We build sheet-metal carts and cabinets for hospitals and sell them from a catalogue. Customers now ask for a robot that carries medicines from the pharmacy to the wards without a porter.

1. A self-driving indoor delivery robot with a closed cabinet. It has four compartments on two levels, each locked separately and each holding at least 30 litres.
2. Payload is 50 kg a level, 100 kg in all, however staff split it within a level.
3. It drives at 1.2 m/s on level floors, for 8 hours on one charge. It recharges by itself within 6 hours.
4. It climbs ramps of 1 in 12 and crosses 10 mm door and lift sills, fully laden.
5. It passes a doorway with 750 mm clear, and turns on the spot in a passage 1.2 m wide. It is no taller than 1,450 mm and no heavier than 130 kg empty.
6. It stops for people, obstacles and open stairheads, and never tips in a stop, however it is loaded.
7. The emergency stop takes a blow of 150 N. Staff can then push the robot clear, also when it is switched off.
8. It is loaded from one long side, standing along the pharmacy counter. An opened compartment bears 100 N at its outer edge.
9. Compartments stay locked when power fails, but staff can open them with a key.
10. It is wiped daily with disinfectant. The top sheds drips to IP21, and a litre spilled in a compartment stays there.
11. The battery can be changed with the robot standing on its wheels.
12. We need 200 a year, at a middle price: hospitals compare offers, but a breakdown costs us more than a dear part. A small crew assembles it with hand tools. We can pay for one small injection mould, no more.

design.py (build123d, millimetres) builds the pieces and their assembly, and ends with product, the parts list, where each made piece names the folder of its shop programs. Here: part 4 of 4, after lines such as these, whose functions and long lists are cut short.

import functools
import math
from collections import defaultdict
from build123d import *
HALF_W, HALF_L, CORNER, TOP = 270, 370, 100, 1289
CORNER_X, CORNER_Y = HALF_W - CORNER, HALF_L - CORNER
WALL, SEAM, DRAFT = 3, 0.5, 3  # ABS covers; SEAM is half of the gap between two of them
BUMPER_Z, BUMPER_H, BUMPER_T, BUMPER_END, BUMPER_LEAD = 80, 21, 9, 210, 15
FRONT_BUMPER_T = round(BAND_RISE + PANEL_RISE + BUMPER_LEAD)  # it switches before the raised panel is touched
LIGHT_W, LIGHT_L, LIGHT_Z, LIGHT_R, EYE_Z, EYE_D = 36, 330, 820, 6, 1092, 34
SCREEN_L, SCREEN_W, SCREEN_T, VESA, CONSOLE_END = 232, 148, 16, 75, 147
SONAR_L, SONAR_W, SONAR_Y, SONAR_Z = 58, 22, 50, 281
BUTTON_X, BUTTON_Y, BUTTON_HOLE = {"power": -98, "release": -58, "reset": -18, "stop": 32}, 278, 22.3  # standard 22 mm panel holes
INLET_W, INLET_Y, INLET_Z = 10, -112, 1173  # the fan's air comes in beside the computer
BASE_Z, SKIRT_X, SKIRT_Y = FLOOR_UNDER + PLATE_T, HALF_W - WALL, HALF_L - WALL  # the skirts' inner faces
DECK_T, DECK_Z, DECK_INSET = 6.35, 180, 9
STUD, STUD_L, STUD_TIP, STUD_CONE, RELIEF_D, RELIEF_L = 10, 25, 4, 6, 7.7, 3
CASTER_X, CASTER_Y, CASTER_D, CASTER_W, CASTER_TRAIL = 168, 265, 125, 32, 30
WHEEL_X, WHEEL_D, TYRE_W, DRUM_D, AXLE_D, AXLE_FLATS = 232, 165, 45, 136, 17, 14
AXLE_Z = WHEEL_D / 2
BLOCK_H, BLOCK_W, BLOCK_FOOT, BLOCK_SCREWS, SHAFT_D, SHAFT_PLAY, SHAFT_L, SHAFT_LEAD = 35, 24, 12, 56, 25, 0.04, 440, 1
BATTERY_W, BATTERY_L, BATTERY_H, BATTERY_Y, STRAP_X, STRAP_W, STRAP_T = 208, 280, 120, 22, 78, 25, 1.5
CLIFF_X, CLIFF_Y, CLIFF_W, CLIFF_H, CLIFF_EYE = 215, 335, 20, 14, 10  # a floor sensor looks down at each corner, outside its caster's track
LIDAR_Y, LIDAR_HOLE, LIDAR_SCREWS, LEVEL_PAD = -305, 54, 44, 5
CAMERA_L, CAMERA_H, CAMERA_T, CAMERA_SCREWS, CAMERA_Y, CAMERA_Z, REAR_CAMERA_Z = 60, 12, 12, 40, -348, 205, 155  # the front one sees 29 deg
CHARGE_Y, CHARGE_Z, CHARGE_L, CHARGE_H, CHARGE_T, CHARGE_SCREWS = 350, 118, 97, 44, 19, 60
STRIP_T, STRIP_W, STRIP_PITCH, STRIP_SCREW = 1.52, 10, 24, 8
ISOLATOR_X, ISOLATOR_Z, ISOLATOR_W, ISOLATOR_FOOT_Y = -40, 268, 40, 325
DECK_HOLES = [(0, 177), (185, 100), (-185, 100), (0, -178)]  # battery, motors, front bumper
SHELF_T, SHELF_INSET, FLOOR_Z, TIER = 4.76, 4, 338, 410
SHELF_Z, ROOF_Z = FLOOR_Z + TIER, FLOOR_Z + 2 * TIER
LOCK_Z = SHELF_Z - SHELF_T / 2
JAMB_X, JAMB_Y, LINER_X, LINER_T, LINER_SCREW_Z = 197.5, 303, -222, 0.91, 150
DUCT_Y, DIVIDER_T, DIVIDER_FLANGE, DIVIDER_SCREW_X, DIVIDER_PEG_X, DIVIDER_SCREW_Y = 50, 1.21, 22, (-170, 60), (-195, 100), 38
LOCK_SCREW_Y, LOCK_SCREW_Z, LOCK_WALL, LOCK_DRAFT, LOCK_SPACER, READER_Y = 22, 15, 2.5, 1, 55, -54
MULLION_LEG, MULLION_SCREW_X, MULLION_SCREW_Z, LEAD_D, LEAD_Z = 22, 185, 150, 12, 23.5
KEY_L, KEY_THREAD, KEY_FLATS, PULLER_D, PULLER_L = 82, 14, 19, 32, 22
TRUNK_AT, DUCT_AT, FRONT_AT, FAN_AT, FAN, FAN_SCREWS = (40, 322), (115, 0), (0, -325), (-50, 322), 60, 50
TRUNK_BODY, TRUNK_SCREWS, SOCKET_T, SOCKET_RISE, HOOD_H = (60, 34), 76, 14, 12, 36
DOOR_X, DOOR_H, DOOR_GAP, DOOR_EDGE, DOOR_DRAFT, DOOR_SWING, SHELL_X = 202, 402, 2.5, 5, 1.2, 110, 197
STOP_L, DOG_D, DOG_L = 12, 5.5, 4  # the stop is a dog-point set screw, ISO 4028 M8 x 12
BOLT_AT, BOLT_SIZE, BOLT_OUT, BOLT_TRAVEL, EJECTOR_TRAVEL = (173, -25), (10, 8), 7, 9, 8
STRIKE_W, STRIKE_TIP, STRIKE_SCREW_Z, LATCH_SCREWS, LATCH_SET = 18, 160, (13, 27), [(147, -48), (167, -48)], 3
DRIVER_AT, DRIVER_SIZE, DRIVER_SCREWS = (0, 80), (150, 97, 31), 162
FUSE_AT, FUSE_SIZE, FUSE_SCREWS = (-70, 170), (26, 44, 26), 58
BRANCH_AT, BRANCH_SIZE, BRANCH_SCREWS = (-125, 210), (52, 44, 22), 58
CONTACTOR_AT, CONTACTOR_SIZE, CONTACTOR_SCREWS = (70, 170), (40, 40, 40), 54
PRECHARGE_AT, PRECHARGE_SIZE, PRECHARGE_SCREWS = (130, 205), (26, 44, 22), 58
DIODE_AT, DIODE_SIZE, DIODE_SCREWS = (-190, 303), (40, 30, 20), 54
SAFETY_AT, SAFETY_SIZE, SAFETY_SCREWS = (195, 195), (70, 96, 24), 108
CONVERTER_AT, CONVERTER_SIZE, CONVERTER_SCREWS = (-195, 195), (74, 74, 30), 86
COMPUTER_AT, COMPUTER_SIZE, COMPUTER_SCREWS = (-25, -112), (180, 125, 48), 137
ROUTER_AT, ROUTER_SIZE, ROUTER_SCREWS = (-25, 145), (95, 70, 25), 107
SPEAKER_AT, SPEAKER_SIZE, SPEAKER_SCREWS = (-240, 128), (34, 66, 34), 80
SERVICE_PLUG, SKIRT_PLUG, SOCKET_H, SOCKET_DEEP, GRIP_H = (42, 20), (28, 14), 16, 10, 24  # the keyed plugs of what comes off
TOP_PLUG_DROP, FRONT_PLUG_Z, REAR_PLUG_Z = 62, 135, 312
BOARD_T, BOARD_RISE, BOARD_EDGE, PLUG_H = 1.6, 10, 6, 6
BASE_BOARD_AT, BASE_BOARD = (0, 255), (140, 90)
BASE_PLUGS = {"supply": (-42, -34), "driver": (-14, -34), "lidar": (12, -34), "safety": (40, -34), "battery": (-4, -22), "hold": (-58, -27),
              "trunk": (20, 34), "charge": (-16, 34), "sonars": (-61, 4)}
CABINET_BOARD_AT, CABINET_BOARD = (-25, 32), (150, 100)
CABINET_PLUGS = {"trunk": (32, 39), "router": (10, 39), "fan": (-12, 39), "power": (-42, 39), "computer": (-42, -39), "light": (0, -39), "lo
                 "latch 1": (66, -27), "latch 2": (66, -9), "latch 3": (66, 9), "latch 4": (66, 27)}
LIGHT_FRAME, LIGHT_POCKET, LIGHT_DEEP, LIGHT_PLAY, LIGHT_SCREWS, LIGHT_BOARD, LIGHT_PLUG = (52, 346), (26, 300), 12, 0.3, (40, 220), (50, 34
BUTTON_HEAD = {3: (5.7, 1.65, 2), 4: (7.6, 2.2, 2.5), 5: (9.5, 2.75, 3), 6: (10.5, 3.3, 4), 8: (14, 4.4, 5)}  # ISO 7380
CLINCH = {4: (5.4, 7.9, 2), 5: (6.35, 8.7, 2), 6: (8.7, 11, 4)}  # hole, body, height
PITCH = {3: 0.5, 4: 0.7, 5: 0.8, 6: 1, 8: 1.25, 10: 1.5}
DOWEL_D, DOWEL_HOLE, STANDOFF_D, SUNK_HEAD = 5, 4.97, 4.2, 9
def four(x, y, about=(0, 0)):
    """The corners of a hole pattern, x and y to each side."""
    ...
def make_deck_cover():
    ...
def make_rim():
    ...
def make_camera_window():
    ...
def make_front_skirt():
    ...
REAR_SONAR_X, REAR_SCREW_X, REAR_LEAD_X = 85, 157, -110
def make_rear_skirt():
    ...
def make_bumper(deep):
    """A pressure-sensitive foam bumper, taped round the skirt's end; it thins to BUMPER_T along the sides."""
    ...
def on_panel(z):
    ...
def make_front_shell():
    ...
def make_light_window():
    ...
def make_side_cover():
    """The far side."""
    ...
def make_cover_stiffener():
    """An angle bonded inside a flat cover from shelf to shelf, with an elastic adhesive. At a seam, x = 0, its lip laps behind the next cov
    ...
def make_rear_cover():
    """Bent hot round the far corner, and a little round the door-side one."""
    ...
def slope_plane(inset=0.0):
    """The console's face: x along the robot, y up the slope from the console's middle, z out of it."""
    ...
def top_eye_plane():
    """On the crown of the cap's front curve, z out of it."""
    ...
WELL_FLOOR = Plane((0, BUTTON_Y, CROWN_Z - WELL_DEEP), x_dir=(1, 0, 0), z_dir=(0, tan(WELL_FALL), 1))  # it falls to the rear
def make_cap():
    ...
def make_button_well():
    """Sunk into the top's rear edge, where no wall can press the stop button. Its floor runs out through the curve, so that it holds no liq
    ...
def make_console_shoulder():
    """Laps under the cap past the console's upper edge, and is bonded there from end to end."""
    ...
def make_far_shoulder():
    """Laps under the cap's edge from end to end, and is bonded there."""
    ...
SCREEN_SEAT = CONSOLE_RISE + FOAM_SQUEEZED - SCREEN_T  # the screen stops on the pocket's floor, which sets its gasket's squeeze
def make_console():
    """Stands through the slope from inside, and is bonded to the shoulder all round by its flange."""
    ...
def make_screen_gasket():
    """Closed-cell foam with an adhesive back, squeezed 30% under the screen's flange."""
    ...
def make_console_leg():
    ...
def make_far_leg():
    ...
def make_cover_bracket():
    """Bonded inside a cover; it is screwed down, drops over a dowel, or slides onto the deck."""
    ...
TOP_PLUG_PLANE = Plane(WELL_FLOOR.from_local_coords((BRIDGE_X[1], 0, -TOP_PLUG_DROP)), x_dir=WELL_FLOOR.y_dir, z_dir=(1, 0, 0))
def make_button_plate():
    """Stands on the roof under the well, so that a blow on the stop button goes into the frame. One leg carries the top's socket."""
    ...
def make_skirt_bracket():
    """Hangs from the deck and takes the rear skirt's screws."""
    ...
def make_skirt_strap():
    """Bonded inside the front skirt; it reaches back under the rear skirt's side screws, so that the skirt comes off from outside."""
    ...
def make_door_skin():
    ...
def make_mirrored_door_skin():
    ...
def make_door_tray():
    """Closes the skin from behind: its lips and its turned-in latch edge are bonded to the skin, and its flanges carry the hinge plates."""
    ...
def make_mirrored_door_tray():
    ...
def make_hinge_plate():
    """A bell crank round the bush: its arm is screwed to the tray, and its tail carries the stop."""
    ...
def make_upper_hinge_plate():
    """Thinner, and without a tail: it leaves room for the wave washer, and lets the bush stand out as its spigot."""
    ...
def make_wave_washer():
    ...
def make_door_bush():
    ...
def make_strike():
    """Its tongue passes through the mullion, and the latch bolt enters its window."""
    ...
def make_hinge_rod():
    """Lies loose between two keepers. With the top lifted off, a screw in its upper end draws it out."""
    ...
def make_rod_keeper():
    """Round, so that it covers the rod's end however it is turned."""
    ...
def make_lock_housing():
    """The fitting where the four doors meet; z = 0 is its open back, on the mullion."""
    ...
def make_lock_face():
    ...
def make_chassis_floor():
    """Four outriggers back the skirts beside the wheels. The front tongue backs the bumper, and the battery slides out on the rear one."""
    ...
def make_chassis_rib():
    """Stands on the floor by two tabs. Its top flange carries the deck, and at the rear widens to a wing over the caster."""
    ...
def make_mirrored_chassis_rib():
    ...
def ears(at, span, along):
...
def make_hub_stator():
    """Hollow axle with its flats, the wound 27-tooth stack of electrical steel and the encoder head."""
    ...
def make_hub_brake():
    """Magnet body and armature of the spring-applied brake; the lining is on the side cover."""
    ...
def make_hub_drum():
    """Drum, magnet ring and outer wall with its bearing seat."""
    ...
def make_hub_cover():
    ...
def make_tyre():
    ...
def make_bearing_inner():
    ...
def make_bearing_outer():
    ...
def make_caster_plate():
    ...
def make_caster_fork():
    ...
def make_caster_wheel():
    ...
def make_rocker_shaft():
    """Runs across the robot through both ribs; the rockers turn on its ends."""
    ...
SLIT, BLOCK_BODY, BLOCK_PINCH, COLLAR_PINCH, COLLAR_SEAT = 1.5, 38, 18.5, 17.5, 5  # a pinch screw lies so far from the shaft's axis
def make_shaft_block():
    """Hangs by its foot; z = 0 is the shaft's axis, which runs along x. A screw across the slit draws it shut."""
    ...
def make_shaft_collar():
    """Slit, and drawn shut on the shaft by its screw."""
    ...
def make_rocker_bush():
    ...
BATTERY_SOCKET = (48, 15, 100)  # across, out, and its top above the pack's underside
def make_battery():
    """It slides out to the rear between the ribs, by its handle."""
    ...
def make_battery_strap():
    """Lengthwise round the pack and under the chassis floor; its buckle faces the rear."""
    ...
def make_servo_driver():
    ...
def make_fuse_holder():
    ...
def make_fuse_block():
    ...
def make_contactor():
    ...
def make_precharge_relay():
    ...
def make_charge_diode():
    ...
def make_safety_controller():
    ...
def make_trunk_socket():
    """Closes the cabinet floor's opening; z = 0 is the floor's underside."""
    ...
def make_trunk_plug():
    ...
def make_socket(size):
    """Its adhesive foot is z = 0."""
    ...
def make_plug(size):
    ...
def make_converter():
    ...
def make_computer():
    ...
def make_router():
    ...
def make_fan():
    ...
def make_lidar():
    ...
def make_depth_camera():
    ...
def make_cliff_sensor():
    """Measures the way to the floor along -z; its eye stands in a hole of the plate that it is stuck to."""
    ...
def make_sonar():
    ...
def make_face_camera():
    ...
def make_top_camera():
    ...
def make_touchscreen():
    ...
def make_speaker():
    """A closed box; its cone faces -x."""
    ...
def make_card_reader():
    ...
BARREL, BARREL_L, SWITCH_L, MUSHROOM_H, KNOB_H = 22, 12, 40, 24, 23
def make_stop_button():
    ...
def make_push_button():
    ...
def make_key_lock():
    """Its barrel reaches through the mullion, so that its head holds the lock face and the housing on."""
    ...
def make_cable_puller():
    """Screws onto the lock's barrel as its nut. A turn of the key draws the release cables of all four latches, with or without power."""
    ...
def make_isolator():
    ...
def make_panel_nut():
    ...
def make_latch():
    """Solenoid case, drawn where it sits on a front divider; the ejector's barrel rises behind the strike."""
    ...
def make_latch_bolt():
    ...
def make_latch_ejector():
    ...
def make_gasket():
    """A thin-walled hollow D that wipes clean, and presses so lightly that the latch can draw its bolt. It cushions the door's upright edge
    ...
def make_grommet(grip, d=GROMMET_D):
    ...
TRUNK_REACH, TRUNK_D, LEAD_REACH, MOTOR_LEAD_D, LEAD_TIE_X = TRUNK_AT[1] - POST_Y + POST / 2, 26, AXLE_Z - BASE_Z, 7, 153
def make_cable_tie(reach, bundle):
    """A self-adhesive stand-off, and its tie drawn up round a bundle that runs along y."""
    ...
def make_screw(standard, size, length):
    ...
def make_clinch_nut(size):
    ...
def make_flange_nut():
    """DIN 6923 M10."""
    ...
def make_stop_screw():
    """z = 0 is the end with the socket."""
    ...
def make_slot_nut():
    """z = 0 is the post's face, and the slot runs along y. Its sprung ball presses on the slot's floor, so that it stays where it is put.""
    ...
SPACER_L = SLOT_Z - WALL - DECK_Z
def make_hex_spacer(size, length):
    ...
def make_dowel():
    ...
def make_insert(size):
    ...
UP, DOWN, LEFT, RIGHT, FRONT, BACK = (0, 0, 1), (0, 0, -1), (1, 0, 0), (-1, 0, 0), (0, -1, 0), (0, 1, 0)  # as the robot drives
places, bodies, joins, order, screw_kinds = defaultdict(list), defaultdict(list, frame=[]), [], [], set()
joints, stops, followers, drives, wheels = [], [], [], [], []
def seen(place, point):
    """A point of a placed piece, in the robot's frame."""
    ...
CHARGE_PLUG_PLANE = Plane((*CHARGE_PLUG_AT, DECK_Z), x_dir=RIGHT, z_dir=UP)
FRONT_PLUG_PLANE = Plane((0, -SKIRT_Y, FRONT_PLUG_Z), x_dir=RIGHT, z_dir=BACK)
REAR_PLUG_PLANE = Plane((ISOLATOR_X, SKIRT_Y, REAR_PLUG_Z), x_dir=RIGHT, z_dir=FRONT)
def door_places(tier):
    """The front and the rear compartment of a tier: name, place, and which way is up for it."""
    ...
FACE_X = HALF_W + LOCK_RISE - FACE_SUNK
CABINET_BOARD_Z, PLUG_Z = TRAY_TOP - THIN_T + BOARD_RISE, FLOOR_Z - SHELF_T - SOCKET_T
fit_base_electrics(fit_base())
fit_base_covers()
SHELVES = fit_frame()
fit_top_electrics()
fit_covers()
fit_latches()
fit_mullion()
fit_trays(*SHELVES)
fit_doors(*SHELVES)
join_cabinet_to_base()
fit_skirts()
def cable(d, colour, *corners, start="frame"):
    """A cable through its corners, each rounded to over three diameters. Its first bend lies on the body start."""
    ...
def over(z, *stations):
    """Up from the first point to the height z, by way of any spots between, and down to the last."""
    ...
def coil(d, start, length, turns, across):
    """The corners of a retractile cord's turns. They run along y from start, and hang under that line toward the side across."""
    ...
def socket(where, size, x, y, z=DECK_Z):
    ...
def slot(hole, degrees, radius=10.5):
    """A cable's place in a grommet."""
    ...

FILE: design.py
def wiring():
    base = {k: (BASE_BOARD_AT[0] + x, BASE_BOARD_AT[1] + y, DECK_Z + BOARD_RISE + BOARD_T) for k, (x, y) in BASE_PLUGS.items()}
    upper_board = {k: (CABINET_BOARD_AT[0] + x, CABINET_BOARD_AT[1] + y, CABINET_BOARD_Z + BOARD_T) for k, (x, y) in CABINET_PLUGS.items()}
    driver, fuse, branch, safety, converter, contactor, precharge, diode = (functools.partial(socket, *u) for u in (
        (DRIVER_AT, DRIVER_SIZE), (FUSE_AT, FUSE_SIZE), (BRANCH_AT, BRANCH_SIZE), (SAFETY_AT, SAFETY_SIZE), (CONVERTER_AT, CONVERTER_SIZE),
        (CONTACTOR_AT, CONTACTOR_SIZE), (PRECHARGE_AT, PRECHARGE_SIZE), (DIODE_AT, DIODE_SIZE)))
    router = functools.partial(socket, ROUTER_AT, ROUTER_SIZE, z=TRAY_TOP)
    lidar_z, terminal_x, terminal_y = LIDAR_PLATE + 12, -CHARGE_L / 2 - STRIP_T - BUTTON_HEAD[4][1], CHARGE_Y + STRIP_SCREW
    front, notch_y, grip = DECK_HOLES[3], HALF_L - DECK_INSET - 14, SOCKET_H + GRIP_H
    at_top, at_dock, at_front, at_rear = (functools.partial(seen, plane.location) for plane in (TOP_PLUG_PLANE, CHARGE_PLUG_PLANE, FRONT_PLUG_PLANE, REAR_PLUG_PLANE))

    def battery(x, y):
        return (x, BATTERY_Y + BATTERY_L / 2 + y, BASE_Z + BATTERY_SOCKET[2])

    def plug(x, y):
        """Where a lead of the base enters the trunk's plug."""
        return (TRUNK_AT[0] + x, TRUNK_AT[1] + y, PLUG_Z - HOOD_H)

    def trunk(degrees, z, radius=10.5):
        """A lead of the cabinet, from the trunk's socket up to z."""
        return [(*slot(TRUNK_AT, degrees, radius), height) for height in (FLOOR_Z - SHELF_T + SOCKET_RISE, z)]

    def to_isolator(start, x, lane):
        return [*over(ISOLATOR_Z, start, (ISOLATOR_X + x, lane))[:-1], (ISOLATOR_X + x, CHARGE_Y - SWITCH_L, ISOLATOR_Z)]

    def from_dock(start, x, y=notch_y):
        """A lead of the charge bracket, up through the deck's notch to its plug."""
        end = at_dock((x, 0, grip))
        return [start, (end[0], y, start[2]), *over(end[2] + 26, (end[0], y), end)[1:]]

    def dock_socket(x):
        """Out of the front of that plug's socket."""
        return [at_dock((x, SERVICE_PLUG[1] / 2 + out, 5)) for out in (0, 16)]

    def side_sonar(side, z):
        """Along the rear skirt's wall and round its corner, to its socket."""
        corner = [(*slot((side * CORNER_X, CORNER_Y), 90 - side * degrees, CORNER - 9), z) for degrees in (80, 45, 10)]
        end = at_rear((-side * SKIRT_PLUG[0] / 2, REAR_PLUG_Z - z, 5))
        return [(side * (HALF_W - 18), SONAR_Y, SONAR_Z), (side * (HALF_W - 32), SONAR_Y, SONAR_Z), (side * (HALF_W - 32), SONAR_Y + 30, z), (corner[0][0], SONAR_Y + 70, z), *corner, end]

    def rear_sonar(side):
        end = at_rear((-side * 9, -SKIRT_PLUG[1] / 2, 11))
        return over(end[2] + 11, (side * REAR_SONAR_X, end[1], SONAR_Z + SONAR_L / 2), end)

    def cliff(x, y):
        """Out of the inner side of a corner's floor sensor."""
        return [(x, y - math.copysign(CLIFF_W / 2 + out, y), DECK_Z + 10) for out in (0, 30)]

    def lookout(x):
        return [seen(Pos(x, 0, 0) * LOOK_PLANE.location, (0, 0, CLIFF_H + out)) for out in (0, 25)]

    def port(side, k, lane):
        """The way in to one of the computer's ports, from a lane beside it."""
        y, z = COMPUTER_AT[1] + 22 * k, TRAY_TOP + 22
        return [(lane, y, z), (COMPUTER_AT[0] + side * (COMPUTER_SIZE[0] / 2 + PLUG_H), y, z)]

    def to_computer(degrees, k, lane):
        rise = trunk(degrees, TRAY_TOP + 22)
        return [*rise, (lane - 40, 290, TRAY_TOP + 22), (lane - 40, 236, TRAY_TOP + 22), (lane, 196, TRAY_TOP + 22), *port(1, k, lane)]

    def over_computer(k):
        corner, end = port(-1, k, -145)
        return [(corner[0], corner[1], 1240), corner, end]

    def from_button(job, x):
        """Under the well, and through the plate's leg into the top's socket."""
        start, end = seen(WELL_FLOOR.location, (BUTTON_X[job], 0, -SWITCH_L)), at_top((x, 0, 0))
        return [start, (start[0], *end[1:]), end]

    def from_top(x, reach):
        """Out of the top's plug, to the bend of a service loop."""
        return [at_top((x, 0, grip + out)) for out in (0, reach)]

    power = [
        cable(6, "red", *over(244, battery(-7, 6), fuse(0, -13))),
        cable(6, "red", *to_isolator(fuse(0, 13), -5, 280)),
        cable(6, "red", *to_isolator(contactor(-8, 11), 5, 262)),
        cable(6, "red", *over(250, contactor(-8, -11), driver(28, 36))),
        cable(6, "black", *over(252, battery(1, 4), driver(-28, 36))),
        cable(2.5, "red", *over(240, contactor(-3, 9), precharge(-6, -13))),
        cable(2.5, "red", *over(237, contactor(-3, -9), (110, 165), precharge(6, -13))),
        cable(3.5, "red", *over(258, contactor(-5, 16), (20, 200), branch(0, -13))),  # feeds the converter's and the release's fuse
        cable(3.5, "red", *over(232, branch(0, 13), converter(6, -26))),
        cable(3.5, "black", *over(238, driver(-34, 36), (-100, 135), converter(-6, -26))),
        cable(6, "black", *over(242, converter(6, 26), (-125, 242), base["supply"])),
        cable(3.5, "red", *from_dock((terminal_x, terminal_y, CHARGE_Z + STRIP_Z[1]), -9)),
        cable(3.5, "black", *from_dock((terminal_x, terminal_y, CHARGE_Z + STRIP_Z[0]), 0)),
        cable(3.5, "red", *dock_socket(12), *over(226, dock_socket(12)[1], diode(12, 5))[1:]),
        cable(3.5, "black", *dock_socket(0), *over(232, dock_socket(0)[1], (-38, 240), (-27, 225), (-27, 190), driver(-18, 36))[1:]),
        cable(3.5, "red", *over(252, diode(-12, 0), branch(-17, 13))),
        cable(3.5, "red", *over(253, branch(-17, -13), (-75, 170), battery(8, 7))),
        cable(3.5, "red", *over(252, branch(17, 13), (-70, 235), plug(-24, 8))),
        cable(3.5, "red", *over(261, plug(-24, -8), (-45, 200), driver(-58, 24))),
    ]
    motors = [cable(MOTOR_LEAD_D, "black", (side * (WHEEL_X + AXLE_END), 0, AXLE_Z), (side * 116, 0, AXLE_Z), (side * 116, hole[1], AXLE_Z), (*hole, AXLE_Z), *over(250, hole, driver(side * 58, 0))[1:], start=body)
              for side, hole, body in ((1, DECK_HOLES[1], "left rocker"), (-1, DECK_HOLES[2], "right rocker"))]
    stopping = [
        cable(5, "yellow", *over(236, plug(24, -8), (120, 285), safety(24, 36))),
        cable(3, "grey", *over(243, plug(14, -8), (120, 275), safety(12, 36))),
        cable(3, "grey", *over(247, plug(-14, -8), (-60, 280), converter(-5, 26))),
        cable(3, "grey", *over(232, base["hold"], (-100, 255), (-170, 255), converter(-10, 26))),
        cable(4, "yellow", (0, -HALF_L, BUMPER_Z), (0, 11 - SKIRT_Y, BUMPER_Z), at_front((0, -SKIRT_PLUG[1] / 2, 11))),
        cable(4, "yellow", at_front((0, 0, grip)), *coil(4, at_front((0, 0, grip + 15)), 104, 22, 1), (*front, FRONT_PLUG_Z), (*front, 202), (104, -120, 202), (104, 105, 202),
              *over(236, (165, 128), safety(-10, -39))[1:]),  # it draws out to the front skirt's whole travel
        cable(4, "yellow", (REAR_LEAD_X, HALF_L, BUMPER_Z), (REAR_LEAD_X, 354, BUMPER_Z), (REAR_LEAD_X, 354, 130), (REAR_LEAD_X, SKIRT_Y - 3, 160),
              (REAR_LEAD_X, SKIRT_Y - 3, REAR_PLUG_Z + 1), at_rear((SKIRT_PLUG[0] / 2, -1, 4))),
        cable(4, "yellow", at_rear((-7, 0, grip)), *coil(4, at_rear((-7, 0, grip + 19)), -100, 20, 1), (ISOLATOR_X + 7, 175, REAR_PLUG_Z), (85, 215, REAR_PLUG_Z),
              *over(257, (85, 215), safety(0, 33))[1:]),  # and this to the rear skirt's
        cable(5, "yellow", (28, LIDAR_Y + 20, lidar_z), (52, LIDAR_Y + 20, lidar_z), (75, -230, 208), (110, -150, 208), (110, 95, 208), *over(242, (165, 118), safety(0, -39))[1:]),
        cable(3, "yellow", *cliff(CLIFF_X, -CLIFF_Y), (232, -260, 192), (232, 110, 192), *over(228, (226, 128), safety(26, -39))[1:]),
        cable(3, "yellow", *cliff(-CLIFF_X, -CLIFF_Y), (-228, -260, 192), (-228, -190, 196), (226, -190, 196), (226, 100, 196), *over(232, (220, 118), safety(26, -33))[1:]),
        cable(3, "yellow", *cliff(CLIFF_X, CLIFF_Y), *over(228, cliff(CLIFF_X, CLIFF_Y)[1], safety(27, 33))[1:]),
        cable(3, "yellow", *cliff(-CLIFF_X, CLIFF_Y), *over(258, cliff(-CLIFF_X, CLIFF_Y)[1], (-100, 270), (100, 262), safety(-7, 39))[1:]),
        cable(3, "yellow", *lookout(CASTER_X), (CASTER_X, 60, 290), *over(262, (190, 120), safety(-2, -33))[1:]),
        cable(3, "yellow", *lookout(-CASTER_X), (-CASTER_X, 15, 290), (-CASTER_X, 15, 259), (150, 15, 259), *over(259, safety(-16, -33), safety(-16, -33))[2:]),
        cable(4, "grey", *over(245, safety(-24, -36), contactor(12, 0))),
        cable(3, "grey", *over(222, safety(-26, 36), precharge(0, 13))),
        cable(4, "grey", *over(234, safety(17, -36), (205, 70), (110, 60), driver(58, -20))),  # torque-off and quick stop
        cable(4, "grey", *over(240, safety(9, -36), (200, 64), (110, 52), driver(58, -27))),  # both encoders, repeated
        cable(4, "grey", *over(229, safety(-14, 36), (130, 250), base["safety"])),
        cable(3, "grey", *over(221, base["charge"], (-45, 277), (-120, 280), diode(12, -5))),
        cable(4, "green", *over(236, driver(0, 36), (20, 136), (20, 192), base["driver"])),
        cable(4, "green", *over(222, battery(-12, 12), (-14, 205), base["battery"])),
    ]
    sensing = [
        cable(8, "black", base["trunk"], (*base["trunk"][:2], 214), (*plug(0, 8)[:2], 262), plug(0, 8)),
        cable(5, "blue", (28, LIDAR_Y + 8, lidar_z), (62, LIDAR_Y + 8, lidar_z), (97, -230, 190), (97, 270, 190), *over(222, plug(4, -8), plug(4, -8))[2:]),
        cable(4, "black", (-28, LIDAR_Y + 10, lidar_z), (-62, LIDAR_Y + 10, lidar_z), (-93, -230, 190), (-93, 190, 190), (-93, 205, 226), *over(226, base["lidar"], base["lidar"])[2:]),
        cable(4, "black", (CAMERA_L / 2, CAMERA_Y - 6, CAMERA_Z), (62, CAMERA_Y - 6, CAMERA_Z), (76, -290, 190), (103, -230, 186), (103, 290, 186), *over(210, plug(24, 8), plug(24, 8))[2:]),
        cable(4, "black", *from_dock((-CAMERA_L / 2, CHARGE_Y + 6, REAR_CAMERA_Z), 9, CHARGE_Y + 6)),
        cable(4, "black", *dock_socket(-12), *over(238, dock_socket(-12)[1], plug(-14, 8))[1:]),
        *[cable(3, "black", *lead) for side in (1, -1) for lead in (side_sonar(side, REAR_PLUG_Z + 6), rear_sonar(side))],
        cable(5, "black", at_rear((7, 0, grip)), *coil(5, at_rear((7, 0, grip + 19)), -100, 17, -1), (ISOLATOR_X - 7, 170, REAR_PLUG_Z), (ISOLATOR_X - 44, 170, 272), (-72, 250, 272), (*base["sonars"][:2], 225), base["sonars"]),
    ]
    slope, eye, light, crown = slope_plane().location, on_panel(EYE_Z), on_panel(LIGHT_Z), top_eye_plane().location
    eye_slot, light_slot, lead_z, puller = slot(FRONT_AT, 90, 5), slot(FRONT_AT, 0, 8), LOCK_Z + LEAD_Z, JAMB_X - DIVIDER_T - PULLER_L
    upper = [
        cable(8, "black", *over(1200, trunk(0, 0, 0)[0], (35, 250))[:-1], (35, 215, 1232), *over(1232, (35, 180), upper_board["trunk"])[1:]),
        cable(5, "blue", *to_computer(285, 2, 88)),
        cable(4, "black", *to_computer(330, 1, 94)),
        cable(4, "black", *to_computer(20, 0, 102)),
        *[cable(d, colour, *from_button(job, x)) for job, x, d, colour in (("stop", -10, 5, "yellow"), ("reset", -3, 3, "grey"), ("release", 4, 4, "red"), ("power", 11, 4, "grey"))],
        cable(5, "black", seen(slope, (0, 0, SCREEN_SEAT - 2 * WALL)), seen(slope, (0, 0, -38)), (110, 120, 1240), *over(1246, at_top((-10, 10, 9)), at_top((-10, 10, 9)))[2:]),
        cable(4, "black", seen(crown, (0, 0, -24)), seen(crown, (0, 0, -52)), (89, -200, 1262), *over(1262, at_top((10, 10, 9)), at_top((10, 10, 9)))[2:]),
        # From the top's plug: four loops that lie on the roof, and let the top rise 200
        cable(8, "yellow", *trunk(90, 1204, 9), (200, TRUNK_AT[1] + 9, 1204), *from_top(0, 80)[::-1]),
        cable(3, "grey", *from_top(14, 30), *over(1254, from_top(14, 30)[1], (100, 240), upper_board["power"])[1:]),
        cable(5, "black", *from_top(-9, 65), (185, 200, TRAY_TOP + 22), *port(1, -2, 185)),
        cable(4, "black", *from_top(-16, 55), (175, 200, TRAY_TOP + 22), *port(1, -1, 175)),
        cable(6, "black", *over(1242, upper_board["computer"], (-145, COMPUTER_AT[1] + 44))[:-2], *over_computer(2)),
        cable(5, "blue", *over(1230, router(-30, -22), (-80, 110), (-112, 45), (-160, -10), (-155, COMPUTER_AT[1] + 22))[:-1], *port(-1, 1, -155)),
        cable(3, "black", *over(1218, router(30, -22), upper_board["router"])),
        cable(3, "black", (FAN_AT[0], FAN_AT[1] - FAN / 2, ROOF_Z + 8), (FAN_AT[0], 260, ROOF_Z + 8), *over(1204, (FAN_AT[0], 260), (-40, 200), upper_board["fan"])[1:]),
        cable(3, "black", (SPEAKER_AT[0] + SPEAKER_SIZE[0] / 2, SPEAKER_AT[1], INLET_Z), (-170, SPEAKER_AT[1], INLET_Z), *port(-1, 0, -170)),
        cable(4, "black", seen(eye, (0, 0, -26)), (*eye_slot, EYE_Z), (*eye_slot, 1240), (-60, COMPUTER_AT[1] - 22, 1240), *over_computer(-1)),
        cable(4, "black", seen(light, (*LIGHT_PLUG, -LIGHT_DEEP - BOARD_T)), (*light_slot, LIGHT_Z + LIGHT_PLUG[1]), *over(1232, light_slot, upper_board["light"])[1:]),
        cable(3, "black", (puller, 0, LOCK_Z + 11), (*DUCT_AT, LOCK_Z + 11), *over(1236, DUCT_AT, upper_board["lock"])[1:]),
        cable(3, "black", (FACE_X - WALL - 8, READER_Y, LOCK_Z), (226, READER_Y, LOCK_Z), (222, -35, lead_z + 3), (214, 0, lead_z), (*slot(DUCT_AT, 0, 8), lead_z),
              *over(1242, slot(DUCT_AT, 0, 8), (upper_board["lock"][0] - 5, *upper_board["lock"][1:]))[1:]),
    ]
    compartments = [(place, sign) for tier in (0, 1) for _, place, sign in door_places(tier)]
    for k, ((place, sign), degrees) in enumerate(zip(compartments, (225, 135, 280, 80)), 1):
        out, spot = seen(place, (140, -26, -30)), slot(DUCT_AT, degrees)
        upper.append(cable(4, "black", out, (spot[0], out[1], out[2]), (spot[0], out[1], out[2] + 40), (*spot, out[2] + 110), *over(1204 + 3 * k, spot, upper_board[f"latch {k}"])[1:]))
        pull = seen(place, (140, -38, -50))  # a sheathed cable from the key's puller to the latch's release
        way, y = math.copysign(1, pull[2] - LOCK_Z), -7 * sign
        upper.append(cable(4, "orange", (puller, y, LOCK_Z + 9 * way), (148, y, LOCK_Z + 9 * way), (148, y, LOCK_Z + 60 * way), (118, pull[1], LOCK_Z + 100 * way), (118, *pull[1:]), pull))
    return power + motors + stopping + sensing + upper


def copies(piece, shape):
    return [place * shape for place in places[piece]]


def screws(standard, size, length):
    return copies(f"{standard} M{size}x{length}", make_screw(standard, size, length))


if __name__ == "__main__":
    assembly = Compound(children=[
        *copies("Chassis floor", make_chassis_floor()),  # Chassis floor
        *copies("Chassis rib", make_chassis_rib()),  # Chassis rib
        *copies("Mirrored chassis rib", make_mirrored_chassis_rib()),  # Mirrored chassis rib
        *copies("Clinch nut M6", make_clinch_nut(6)),  # Clinch nut M6
        *copies("Clinch nut M5", make_clinch_nut(5)),  # Clinch nut M5
        *copies("Shaft block", make_shaft_block()),  # Shaft block
        *copies("Rocker shaft", make_rocker_shaft()),  # Rocker shaft
        *copies("Shaft collar", make_shaft_collar()),  # Shaft collar
        *copies("Rocker", make_rocker()),  # Rocker
        *copies("Rocker bush", make_rocker_bush()),  # Rocker bush
        *copies("Rocker buffer", make_rocker_buffer()),  # Rocker buffer
        *copies("Caster pad", make_caster_pad()),  # Caster pad
        *copies("Caster riser", make_caster_riser()),  # Caster riser
        *copies("Hub stator", make_hub_stator()),  # Hub stator
        *copies("Hub brake", make_hub_brake()),  # Hub brake
        *copies("Hub bearing inner ring", make_bearing_inner()),  # Hub bearing inner ring
        *copies("Hub drum", make_hub_drum()),  # Hub drum
        *copies("Hub cover", make_hub_cover()),  # Hub cover
        *copies("Tyre", make_tyre()),  # Tyre
        *copies("Hub bearing outer ring", make_bearing_outer()),  # Hub bearing outer ring
        *copies("Axle cap", make_axle_cap()),  # Axle cap
        *copies("Lead tie", make_cable_tie(LEAD_REACH, MOTOR_LEAD_D)),  # Lead tie
        *copies("Cliff sensor", make_cliff_sensor()),  # Cliff sensor
        *copies("Deck", make_deck()),  # Deck
        *copies("Deck grommet", make_grommet(DECK_T)),  # Deck grommet
        *copies("Caster plate", make_caster_plate()),  # Caster plate
        *copies("Caster fork", make_caster_fork()),  # Caster fork
        *copies("Caster wheel", make_caster_wheel()),  # Caster wheel
        *copies("Battery", make_battery()),  # Battery
        *copies("Battery strap", make_battery_strap()),  # Battery strap
        *copies("Servo driver", make_servo_driver()),  # Servo driver
        *copies("Fuse holder", make_fuse_holder()),  # Fuse holder
        *copies("Fuse block", make_fuse_block()),  # Fuse block
        *copies("Contactor", make_contactor()),  # Contactor
        *copies("Precharge relay", make_precharge_relay()),  # Precharge relay
        *copies("Charge diode", make_charge_diode()),  # Charge diode
        *copies("Safety controller", make_safety_controller()),  # Safety controller
        *copies("Converter", make_converter()),  # Converter
        *copies("Board spacer", make_hex_spacer(3, BOARD_RISE)),  # Board spacer
        *copies("Base board", make_base_board()),  # Base board
        *copies("Lidar bracket", make_lidar_bracket()),  # Lidar bracket
        *copies("Clinch nut M4", make_clinch_nut(4)),  # Clinch nut M4
        *copies("Levelling pad", make_levelling_pad()),  # Levelling pad
        *copies("Depth camera", make_depth_camera()),  # Depth camera
        *copies("Lidar", make_lidar()),  # Lidar
        *copies("Charge block", make_charge_block()),  # Charge block
        *copies("Insert M4", make_insert(4)),  # Insert M4
        *copies("Charge strip", make_charge_strip()),  # Charge strip
        *copies("Charge bracket", make_charge_bracket()),  # Charge bracket
        *copies("Service socket", make_socket(SERVICE_PLUG)),  # Service socket

        *copies("Service plug", make_plug(SERVICE_PLUG)),  # Service plug
        *copies("Isolator bracket", make_isolator_bracket()),  # Isolator bracket
        *copies("Isolator", make_isolator()),  # Isolator
        *copies("Panel nut", make_panel_nut()),  # Panel nut
        *copies("Cover spacer", make_hex_spacer(4, SPACER_L)),  # Cover spacer
        *copies("Deck cover", make_deck_cover()),  # Deck cover
        *copies("Camera window", make_camera_window()),  # Camera window
        *copies("Skirt bracket", make_skirt_bracket()),  # Skirt bracket
        *copies("Cabinet floor", make_cabinet_floor()),  # Cabinet floor
        *copies("Trunk socket", make_trunk_socket()),  # Trunk socket
        *copies("Trunk plug", make_trunk_plug()),  # Trunk plug
        *copies("Dowel", make_dowel()),  # Dowel
        *copies("Shelf grommet", make_grommet(SHELF_T)),  # Shelf grommet
        *copies("Post", make_post()),  # Post
        *copies("Beam", make_beam()),  # Beam
        *copies("Mirrored beam", make_mirrored_beam()),  # Mirrored beam
        *copies("Support", make_support()),  # Support
        *copies("Flange nut", make_flange_nut()),  # Flange nut
        *copies("Sensor bracket", make_sensor_bracket()),  # Sensor bracket
        *copies("Slot nut", make_slot_nut()),  # Slot nut
        *copies("Liner", make_liner()),  # Liner
        *copies("Divider", make_divider()),  # Divider
        *copies("Gasket", make_gasket()),  # Gasket
        *copies("Trunk tie", make_cable_tie(TRUNK_REACH, TRUNK_D)),  # Trunk tie
        *copies("Shelf bracket", make_shelf_bracket()),  # Shelf bracket
        *copies("Middle shelf", make_middle_shelf()),  # Middle shelf
        *copies("Roof", make_roof()),  # Roof
        *copies("Electronics tray", make_electronics_tray()),  # Electronics tray
        *copies("Standoff", ring(STANDOFF_D, 3, BOARD_RISE)),  # Standoff
        *copies("Computer", make_computer()),  # Computer
        *copies("Router", make_router()),  # Router
        *copies("Cabinet board", make_cabinet_board()),  # Cabinet board
        *copies("Fan", make_fan()),  # Fan
        *copies("Front shell", make_front_shell()),  # Front shell
        *copies("Light window", make_light_window()),  # Light window
        *copies("Light board", make_light_board()),  # Light board
        *copies("Face camera", make_face_camera()),  # Face camera
        *copies("Cover bracket", make_cover_bracket()),  # Cover bracket
        *copies("Side cover", make_side_cover()),  # Side cover
        *copies("Cover stiffener", make_cover_stiffener()),  # Cover stiffener
        *copies("Rear cover", make_rear_cover()),  # Rear cover
        *copies("Button well", make_button_well()),  # Button well
        *copies("Button plate", make_button_plate()),  # Button plate
        *copies("Push button", make_push_button()),  # Push button
        *copies("Stop button", make_stop_button()),  # Stop button
        *copies("Cap", make_cap()),  # Cap
        *copies("Console leg", make_console_leg()),  # Console leg
        *copies("Console shoulder", make_console_shoulder()),  # Console shoulder
        *copies("Far leg", make_far_leg()),  # Far leg
        *copies("Far shoulder", make_far_shoulder()),  # Far shoulder
        *copies("Console", make_console()),  # Console
        *copies("Screen gasket", make_screen_gasket()),  # Screen gasket
        *copies("Touchscreen", make_touchscreen()),  # Touchscreen
        *copies("Speaker", make_speaker()),  # Speaker
        *copies("Top camera", make_top_camera()),  # Top camera
        *copies("Latch", make_latch()),  # Latch
        *copies("Latch bolt", make_latch_bolt()),  # Latch bolt
        *copies("Latch ejector", make_latch_ejector()),  # Latch ejector
        *copies("Mullion", make_mullion()),  # Mullion
        *copies("Lead grommet", make_grommet(DIVIDER_T, LEAD_D)),  # Lead grommet
        *copies("Lock spacer", make_hex_spacer(4, LOCK_SPACER)),  # Lock spacer
        *copies("Lock housing", make_lock_housing()),  # Lock housing
        *copies("Lock face", make_lock_face()),  # Lock face
        *copies("Key lock", make_key_lock()),  # Key lock
        *copies("Cable puller", make_cable_puller()),  # Cable puller
        *copies("Card reader", make_card_reader()),  # Card reader
        *copies("Spill tray", make_spill_tray()),  # Spill tray
        *copies("Door tray", make_door_tray()),  # Door tray
        *copies("Hinge plate", make_hinge_plate()),  # Hinge plate
        *copies("Upper hinge plate", make_upper_hinge_plate()),  # Upper hinge plate
        *copies("Door bush", make_door_bush()),  # Door bush
        *copies("Door skin", make_door_skin()),  # Door skin
        *copies("Strike", make_strike()),  # Strike
        *copies("Mirrored door tray", make_mirrored_door_tray()),  # Mirrored door tray
        *copies("Mirrored door skin", make_mirrored_door_skin()),  # Mirrored door skin
        *copies("Hinge rod", make_hinge_rod()),  # Hinge rod
        *copies("Wave washer", make_wave_washer()),  # Wave washer
        *copies("Stop screw", make_stop_screw()),  # Stop screw
        *copies("Rod keeper", make_rod_keeper()),  # Rod keeper
        *copies("Rim", make_rim()),  # Rim
        *copies("Front skirt", make_front_skirt()),  # Front skirt
        *copies("Skirt strap", make_skirt_strap()),  # Skirt strap
        *copies("Front bumper", make_bumper(FRONT_BUMPER_T)),  # Front bumper
        *copies("Rear bumper", make_bumper(BUMPER_T)),  # Rear bumper
        *copies("Rear skirt", make_rear_skirt()),  # Rear skirt
        *copies("Sonar", make_sonar()),  # Sonar
        *copies("Skirt socket", make_socket(SKIRT_PLUG)),  # Skirt socket
        *copies("Skirt plug", make_plug(SKIRT_PLUG)),  # Skirt plug
        *screws("ISO10642", 4, 10),  # ISO10642 M4x10
        *screws("ISO4762", 4, 8),  # ISO4762 M4x8
        *screws("ISO4762", 4, 10),  # ISO4762 M4x10
        *screws("ISO4762", 4, 12),  # ISO4762 M4x12
        *screws("ISO4762", 4, 16),  # ISO4762 M4x16
        *screws("ISO4762", 4, 20),  # ISO4762 M4x20
        *screws("ISO4762", 6, 16),  # ISO4762 M6x16
        *screws("ISO4762", 6, 20),  # ISO4762 M6x20
        *screws("ISO4762", 6, 35),  # ISO4762 M6x35
        *screws("ISO4762", 8, 12),  # ISO4762 M8x12
        *screws("ISO4762", 8, 16),  # ISO4762 M8x16
        *screws("ISO4762", 8, 25),  # ISO4762 M8x25
        *screws("ISO7380", 3, 8),  # ISO7380 M3x8
        *screws("ISO7380", 4, 6),  # ISO7380 M4x6
        *screws("ISO7380", 4, 8),  # ISO7380 M4x8
        *screws("ISO7380", 4, 10),  # ISO7380 M4x10
        *screws("ISO7380", 5, 8),  # ISO7380 M5x8
        *screws("ISO7380", 5, 10),  # ISO7380 M5x10
        *screws("ISO7380", 5, 12),  # ISO7380 M5x12
        *screws("ISO7380", 6, 12),  # ISO7380 M6x12
        *screws("ISO7380", 6, 16),  # ISO7380 M6x16
        *screws("ISO7380", 8, 20),  # ISO7380 M8x20
        *screws("ISO7380", 8, 25),  # ISO7380 M8x25
    ])

    WHITE, GREY, BLACK, ALLOY = "#f1f4f8 plastic", "#bfc6d0 paint", "black plastic", "anodised aluminium"
    MADE = {  # material and finish: pieces
        ("ABS", WHITE): ["Front shell", "Side cover", "Rear cover", "Cap", "Door skin", "Mirrored door skin", "Deck cover", "Rim", "Front skirt", "Rear skirt"],
        ("ABS", GREY): ["Console shoulder", "Far shoulder"],
        ("PA12", "#eef1f5 paint"): ["Console", "Button well"],
        ("PP", WHITE): ["Spill tray"],
        ("ABS", "#8b8f96 plastic"): ["Lock housing"],
        ("PA12", BLACK): ["Charge block"],
        ("PC", "#a8f5e6 plastic"): ["Light window"],
        ("acrylic", BLACK): ["Camera window", "Lock face"],
        ("rubber", "black rubber"): ["Rocker buffer", "Levelling pad"],
        ("foam", "black rubber"): ["Screen gasket"],
        ("mild steel S235", "dark grey paint"): ["Chassis floor", "Chassis rib", "Mirrored chassis rib", "Beam", "Mirrored beam", "Charge bracket", "Isolator bracket", "Button plate"],
        ("mild steel S235", "zinc steel"): ["Shelf bracket", "Caster pad"],
        ("free-cutting steel 11SMnPb30", "zinc steel"): ["Support"],
        ("stainless steel 304", "stainless steel"): ["Liner", "Divider", "Mullion", "Strike", "Hinge rod", "Rod keeper"],
        ("phosphor bronze", "bronze"): ["Door bush"],
        ("copper", "nickel"): ["Charge strip"],
        ("aluminium 6061-T6", ALLOY): ["Deck", "Cabinet floor", "Middle shelf", "Roof", "Rocker", "Axle cap", "Caster riser", "Hinge plate", "Upper hinge plate"],
        ("aluminium 6063-T6", ALLOY): ["Post"],
        ("aluminium 5052-H32", "aluminium"): ["Door tray", "Mirrored door tray", "Cover bracket", "Cover stiffener", "Skirt bracket", "Skirt strap", "Lidar bracket", "Sensor bracket",
                                              "Electronics tray", "Console leg", "Far leg"],
        ("FR4", "green plastic"): ["Base board", "Cabinet board", "Light board"],
    }

    def thread(male, d, start, end, pitch=None):
        return {"male": male, "d": d, "pitch": pitch or PITCH[d], "from": start, "to": end}

    def bought(name, grams, finish, material="ABS", threads=(), **more):
        return {"bought": name, "grams": grams, "finish": finish, "material": material, **({"threads": list(threads)} if threads else {}), **more}

    def spacer(size, length):
        threads = [thread(True, size, (0, 0, 0), (0, 0, -6)), thread(False, size, (0, 0, length), (0, 0, length - 2.5 * size))]
        return bought(f"hex spacer M{size} x {length}, male and female", length // 4, "brass", "brass", threads)

    HUB = "hub servo motor 24 V 250 W, 165 mm polyurethane tyre, 10 Nm spring-applied brake, 4096 count encoder, IP54"
    CASTER, LATCH = "swivel plate caster 125 mm, polyurethane tread, ball bearing, 150 kg", "solenoid cabinet latch 12 V 0.8 A, locked without power, with return spring, spring ejector, door switch and release pull"
    TRUNK = "keyed modular connector with 16 A power, signal, Ethernet and two USB inserts"
    SERVICE = "keyed latching connector pair with 16 A power, signal and two USB inserts, socket on an adhesive foot"
    SKIRT = "keyed latching connector pair, 14 signal poles, socket on an adhesive foot"
    BARREL_THREAD = [thread(True, BARREL, (0, 0, 0), (0, 0, -BARREL_L), 1)]
    BOUGHT = {
        "Hub stator": bought(HUB, 1120, "copper", "steel"),
        "Hub brake": bought(HUB, 790, "blackened steel", "steel"),
        "Hub drum": bought(HUB, 1320, "black paint", "steel"),
        "Hub cover": bought(HUB, 260, "black paint", "aluminium"),
        "Hub bearing inner ring": bought(HUB, 12, "steel", "steel"),  # 6003-2RS
        "Hub bearing outer ring": bought(HUB, 27, "steel", "steel"),
        "Tyre": bought(HUB, 360, "black rubber", "polyurethane"),
        "Caster plate": bought(CASTER, 400, "zinc steel", "steel"),
        "Caster fork": bought(CASTER, 450, "zinc steel", "steel"),
        "Caster wheel": bought(CASTER, 350, "dark grey rubber", "polyurethane"),
        "Rocker shaft": bought(f"ground and hard-chromed linear shaft 25 f7 x {SHAFT_L}", 1690, "chrome", "steel"),
        "Shaft block": bought("clamping shaft support 25 mm, centre height 35, foot tapped M6", 130, "aluminium", "aluminium",
                              [*(thread(False, 6, (*p, BLOCK_H), (*p, BLOCK_H - BLOCK_FOOT)) for p in ears((0, 0), BLOCK_SCREWS, "y")),
                               thread(False, 6, (0, SLIT / 2, -BLOCK_PINCH), (0, BLOCK_BODY / 2, -BLOCK_PINCH))]),
        "Shaft collar": bought("clamping shaft collar 25 x 45 x 15", 115, "blackened steel", "steel", [thread(False, 6, (COLLAR_PINCH, SLIT / 2, 0), (COLLAR_PINCH, 14, 0))]),
        "Rocker bush": bought("flanged plain bearing 25 x 28 x 16.5, steel-backed bronze with PTFE lining", 19, "bronze", "bronze"),
        "Latch": bought(LATCH, 150, "zinc steel", "steel", [thread(False, 4, (x, DIVIDER_T - DUCT_Y, z), (x, DIVIDER_T - DUCT_Y + 9, z)) for x, z in LATCH_SCREWS]),
        "Latch bolt": bought(LATCH, 15, "steel", "steel"),
        "Latch ejector": bought(LATCH, 4, "steel", "steel"),
        "Battery": bought("LiFePO4 battery pack 25.6 V 40 Ah with handle, protection board (BMS), thermistor and charge gauge on CAN", 10500, "#1f62c4 plastic"),
        "Battery strap": bought("webbing strap 25 mm with cam buckle", 45, "dark grey fabric", "webbing", flexible=True),
        "Servo driver": bought("dual servo driver 24 V, 2 x 15 A, 30 A peak, CAN, separate logic supply 12 V 3 W, quick-stop input, two-channel safe torque off, encoder repeat outputs, "
                               "brake outputs that drop to half voltage for holding, with a 24 V release input", 480, "black paint", "aluminium"),
        "Fuse holder": bought("fuse holder with MIDI fuse 40 A 32 V", 50, BLACK),
        "Fuse block": bought("three-way fuse block with blade fuses 15 A, 7.5 A and 5 A, 32 V", 60, BLACK),
        "Contactor": bought("DC contactor 60 A with mirror contact, coil 12 V 2 W", 160, "dark grey plastic"),
        "Precharge relay": bought("precharge relay with 10 ohm 25 W resistor, coil 12 V 0.5 W", 60, "dark grey plastic"),
        "Charge diode": bought("ideal diode module 40 V 20 A", 40, "aluminium", "aluminium"),
        "Safety controller": bought("configurable two-channel safety controller 12 V 3 W, with speed and direction monitoring of two encoders, field-select and delayed outputs, "
                                    "sensor supply, reset and feedback inputs", 220, "yellow plastic"),
        "Converter": bought("DC-DC converter 24 V to 12 V 15 A, on while its remote input is grounded", 320, "aluminium", "aluminium"),
        "Computer": bought("fanless computer 12 V 25 W, starts when powered", 1400, "dark grey paint", "aluminium"),
        "Router": bought("Wi-Fi and 4G router 12 V 4 W", 230, "black paint", "aluminium"),
        "Fan": bought("fan 60 x 15, 12 V 1 W", 35, BLACK),
        "Lidar": bought("2D lidar 12 V 3 W, 270 degrees, Ethernet, eight field sets chosen by three inputs, two protective-field outputs", 170, BLACK, threads=[thread(False, 3, (*p, 0), (*p, 8)) for p in four(LIDAR_SCREWS / 2, LIDAR_SCREWS / 2)]),
        "Depth camera": bought("depth camera USB 5 V 2 W", 30, BLACK, threads=[thread(False, 3, (x, 0, 0), (x, 0, 8)) for x in CAMERA_BOLTS]),
        "Face camera": bought("camera module with status ring, USB 5 V 1 W", 30, "#cdf3f1 plastic"),
        "Top camera": bought("upward camera module, USB 5 V 1 W", 25, BLACK),
        "Cliff sensor": bought("time-of-flight floor sensor 12 V 0.4 W, 0.05 to 3 m, one output on while the floor lies in a taught window, a second while something lies nearer, self-adhesive", 12, BLACK),
        "Sonar": bought("ultrasonic range sensor 5 V, self-adhesive flange", 25, "#d9dde3 plastic"),
        "Touchscreen": bought("panel-mount touchscreen 10.1 inch with an IP65 front, USB-C 6 W, VESA 75", 660, "#9fabbf plastic", threads=[thread(False, 4, (*p, 0), (*p, 9)) for p in four(VESA / 2, VESA / 2)]),
        "Speaker": bought("boxed speaker 4 ohm 3 W", 60, BLACK),
        "Card reader": bought("RFID card reader 5 V", 15, BLACK),
        "Stop button": bought("emergency stop button 22 mm, IP65 with its panel seal, two break contacts", 45, "red plastic", threads=BARREL_THREAD),
        "Push button": bought("push button 22 mm, IP65 with its panel seal, two make contacts, 30 V 5 A", 30, "stainless steel", "steel", BARREL_THREAD),
        "Key lock": bought("cylinder lock 22 mm with knob and 82 mm double-D barrel", 220, "stainless steel", "steel", [thread(True, BARREL, (0, 0, KEY_THREAD - KEY_L), (0, 0, -KEY_L), 1)]),
        "Cable puller": bought("four-way Bowden cable puller for a 22 mm lock, 10 mm stroke, with a 12 V switch", 70, "zinc steel", "zinc", [thread(False, BARREL, (0, 0, 0), (0, 0, KEY_THREAD - 2), 1)]),
        "Trunk socket": bought(f"{TRUNK}, panel half", 130, "grey paint", "aluminium", [thread(False, 4, (*p, 0), (*p, -SOCKET_T)) for p in ears((0, 0), TRUNK_SCREWS, "x")]),
        "Trunk plug": bought(f"{TRUNK}, cable half", 140, "grey paint", "aluminium"),
        "Service socket": bought(SERVICE, 22, BLACK, "PA6"),
        "Service plug": bought(SERVICE, 28, "dark grey plastic", "PA6"),
        "Skirt socket": bought(SKIRT, 8, BLACK, "PA6"),
        "Skirt plug": bought(SKIRT, 12, "dark grey plastic", "PA6"),
        "Isolator": bought("battery isolator switch 50 A, 22 mm", 60, "red plastic", threads=BARREL_THREAD),
        "Panel nut": bought("panel nut M22 x 1", 4, "brass", "brass", [thread(False, BARREL, (0, 0, 0), (0, 0, 3), 1)]),
        "Front bumper": bought(f"pressure-sensitive foam safety bumper {BUMPER_H} x {FRONT_BUMPER_T}, self-adhesive", 260, "black rubber", "rubber"),
        "Rear bumper": bought(f"pressure-sensitive safety edge {BUMPER_H} x {BUMPER_T}, self-adhesive", 150, "black rubber", "rubber"),
        "Gasket": bought("hollow silicone D-seal 8 x 5.5 with a 0.7 wall, self-adhesive, 10 N a metre as squeezed", 5, "grey rubber", "silicone rubber"),
        "Deck grommet": bought("rubber grommet 40 for 6.4 mm plate", 5, "black rubber", "rubber"),
        "Shelf grommet": bought("rubber grommet 40 for 4.8 mm plate", 4, "black rubber", "rubber"),
        "Lead grommet": bought("rubber grommet 12 for 1.2 mm sheet", 1, "black rubber", "rubber"),
        "Trunk tie": bought("self-adhesive stand-off with releasable cable tie, 26 mm bundle", 5, "white plastic", "PA6"),
        "Lead tie": bought("self-adhesive stand-off with releasable cable tie, 7 mm bundle", 4, "white plastic", "PA6"),
        "Slot nut": bought("T-slot nut M5 with spring ball, slot 8", 8, "zinc steel", "steel", [thread(False, 5, (0, 0, -0.4), (0, 0, -6.4))]),
        "Board spacer": spacer(3, BOARD_RISE),
        "Cover spacer": spacer(4, SPACER_L),
        "Lock spacer": spacer(4, LOCK_SPACER),
        "Stop screw": bought("dog-point set screw M8 x 12, ISO 4028", 3, "blackened steel", "steel", [thread(True, 8, (0, 0, 0), (0, 0, DOG_L - STOP_L))]),
        "Wave washer": bought("multi-turn wave washer with flat ends that clings to an 11 shaft, 15 outside, stainless, 6 free, 16 N a mm, 1.3 solid", 1, "stainless steel", "steel"),
        "Flange nut": bought("serrated flange nut M10, DIN 6923", 11, "zinc steel", "steel", [thread(False, STUD, (0, 0, 0), (0, 0, 10))]),
        "Dowel": {"bought": f"ISO2338 {DOWEL_D}x10"},
        "Standoff": {"bought": f"STANDOFF M3x{BOARD_RISE}"},
        **{f"Clinch nut M{size}": {"bought": f"CLINCH M{size}"} for size in CLINCH},
        "Insert M4": {"bought": "INSERT M4x8"},
        **{piece: {"bought": piece} for piece in places if piece.startswith("ISO")},
        "ISO10642 M4x10": {"bought": "ISO10642 M4x10", "finish": "stainless steel"},
    }

    DOORS = [name for tier in (1, 0) for name, _, _ in door_places(tier)]

    def latches(mm):
        return {f"{name} latch": mm for name in DOORS}

    def doors(degrees, names=DOORS):
        return {f"{name} door": degrees for name in names}

    product = {
        "name": "Hospital delivery robot",
        "yearly": 200,
        "pieces": {**{piece: {"folder": piece.lower().replace(" ", "_"), "material": material, "finish": finish} for (material, finish), names in MADE.items() for piece in names}, **BOUGHT},
        "bodies": dict(bodies),
        "joins": joins,
        "joints": joints,
        "stops": stops,
        "followers": followers,
        "drives": drives,
        "rolls": {"along": FRONT, "wheels": wheels},
        "tools": [{"on": shelf, "at": (0, 0, z), "payload_kg": 50} for shelf, z in zip(SHELVES, (FLOOR_Z, SHELF_Z))],
        "carries": [{"on": [shelf], "newtons": 490} for shelf in SHELVES],
        # Rails
        #   25.6 V, 40 Ah pack, 40 A fuse, isolator; 4 mm2 wire
        #     drive contactor, closed 0.3 s after the precharge relay (2.6 A at most) -> servo driver's power stage, 30 A peak -> each hub motor with its brake and encoder, by one cable through the axle
        #       the brakes are lifted with 2 A for 0.3 s, and then held at half voltage with 12 W
        #     7.5 A fuse -> converter, 4.8 A at most -> 12 V; 2.5 mm2 wire
        #     5 A fuse -> release button -> the driver's release input -> both brakes, 2 A: they open without torque while it is held, also when the robot is stopped or off
        #     charging strips, 10 A -> ideal diode -> 15 A fuse -> the pack's charging pin; 2.5 mm2 wire. A flat pack charges too, and off the dock the strips are dead
        #   12 V from the converter, whose 15 A are enough to clear any of these fuses; each outlet of the base board has its own:
        #     1 A -> lidar 0.3 A;  1 A -> servo driver's logic and both encoders 0.25 A, which so stay on in every stop
        #     1.5 A -> safety controller, six floor sensors, and the coils of contactor and precharge relay 0.7 A;  8 A -> trunk 4 A (7 A with all latches drawn)
        #     trunk -> cabinet board: 5 A -> computer 3 A;  1 A -> router 0.4 A;  1.5 A -> each latch 0.8 A;  0.5 A -> light 0.1 A;  0.5 A -> fan 0.1 A
        #   5 V, limited to 1 A by the regulator of each board -> its controller and CAN; inertial sensor and four sonars (base), card reader (cabinet)
        #   5 V from the computer's USB ports -> both depth cameras, face camera, top camera, touchscreen; its amplifier -> speaker
        #   The pack gives 63 W standing, and at 1.2 m/s 101 W empty and 124 W laden: out laden and back empty without a pause, its usable 922 Wh last 8.2 h
        # Signals
        #   CAN: computer, cabinet board, base board, the pack's gauge, servo driver; the first and the last terminate it. Ethernet: lidar and router to the computer
        #   Power button: one contact starts the converter, which the base board then holds on; the other asks the cabinet board to shut down, and the base board lets go
        #     It also lets go at a tenth of the charge, which is kept for the brakes' release. Off, the robot draws only the converter's 1 mA
        #   Door switches and the key's switch -> cabinet board: an open door blocks driving. The key opens the doors by its cables alone; its switch only logs it
        #   Driver's encoder outputs -> safety controller, which so knows each wheel's speed and direction -> the lidar's field-select inputs
        #     field ahead of the bumper: 1.2 m up to 1.2 m/s, 0.5 m up to 0.7 m/s, 0.25 m up to 0.3 m/s; turning on the spot, 0.15 m beside the body
        #     At rest and in reverse, 0.1 m/s at most, no field lies ahead: the robot can always back or turn away from what stopped it
        #   Lidar's field, front bumper, rear bumper and each corner's floor sensor -> an input each of the safety controller, which bars only the motion toward it
        #     It then sets the driver's quick-stop input: the motors brake at 0.8 m/s2, 10 Nm each at most, and the brakes close at rest. The contactor stays shut
        #     The computer slows to 0.4 m/s ahead of every descent on its map. On it, which the inertial sensor tells, it keeps to that and sets the quick stop to 0.34 m/s2
        #     Straight ahead at 0.4 m/s or less, the safety controller accepts that ramp
        #     While either forward floor sensor sees no floor, it allows 0.2 m/s, from which a corner's sensor stops the robot in 69 mm even on a descent, with 100 to the caster
        #     A caster that swings round passes under its corner's sensor, whose second output then reaches an input of its own: that bars nothing, and allows 0.1 m/s while it lasts
        #     Its outputs stopped, slow, front barred and rear barred -> base board -> computer
        #   Stop button -> safety controller: the same ramp, and after 1.6 s both torque-off inputs and the contactor's coil drop. They drop at once if a speed or a ramp is not kept
        #     It starts again only by the reset button, and only if the contactor's mirror contact has opened
        # The top, each skirt and the charge bracket come off at one keyed plug each. The top's leads lie in loops, and the skirts' are retractile cords
        "cables": wiring(),
        "order": order,
        "show": [
            {"light": True, "seconds": 0.3},
            {"move": {"roll": 600}, "seconds": 1.3},
            {"move": latches(BOLT_TRAVEL), "seconds": 0.3},
            {"move": doors(DOOR_SWING, DOORS[:2]), "seconds": 1},
            {"move": doors(DOOR_SWING, DOORS[2:]), "seconds": 1},
            {"move": doors(0), "seconds": 1.2},
            {"move": latches(0), "seconds": 0.3},
            {"move": {"roll": 1200}, "seconds": 1.3},
        ],
        "spec": {"size": [2 * HALF_L + FRONT_BUMPER_T + BUMPER_T, HALF_W + BUMPER_T + FACE_X + KNOB_H, 1300], "grams": 110000,
                 "volts": 25.6, "watts": 112, "run_hours": 8, "ip": 21,
                 "loads": [{"joint": "lower front door", "newtons": 100}, {"on": "Stop button-1", "newtons": 150, "way": DOWN, "at": seen(WELL_FLOOR.location, (BUTTON_X["stop"], 0, MUSHROOM_H))}]},
    }
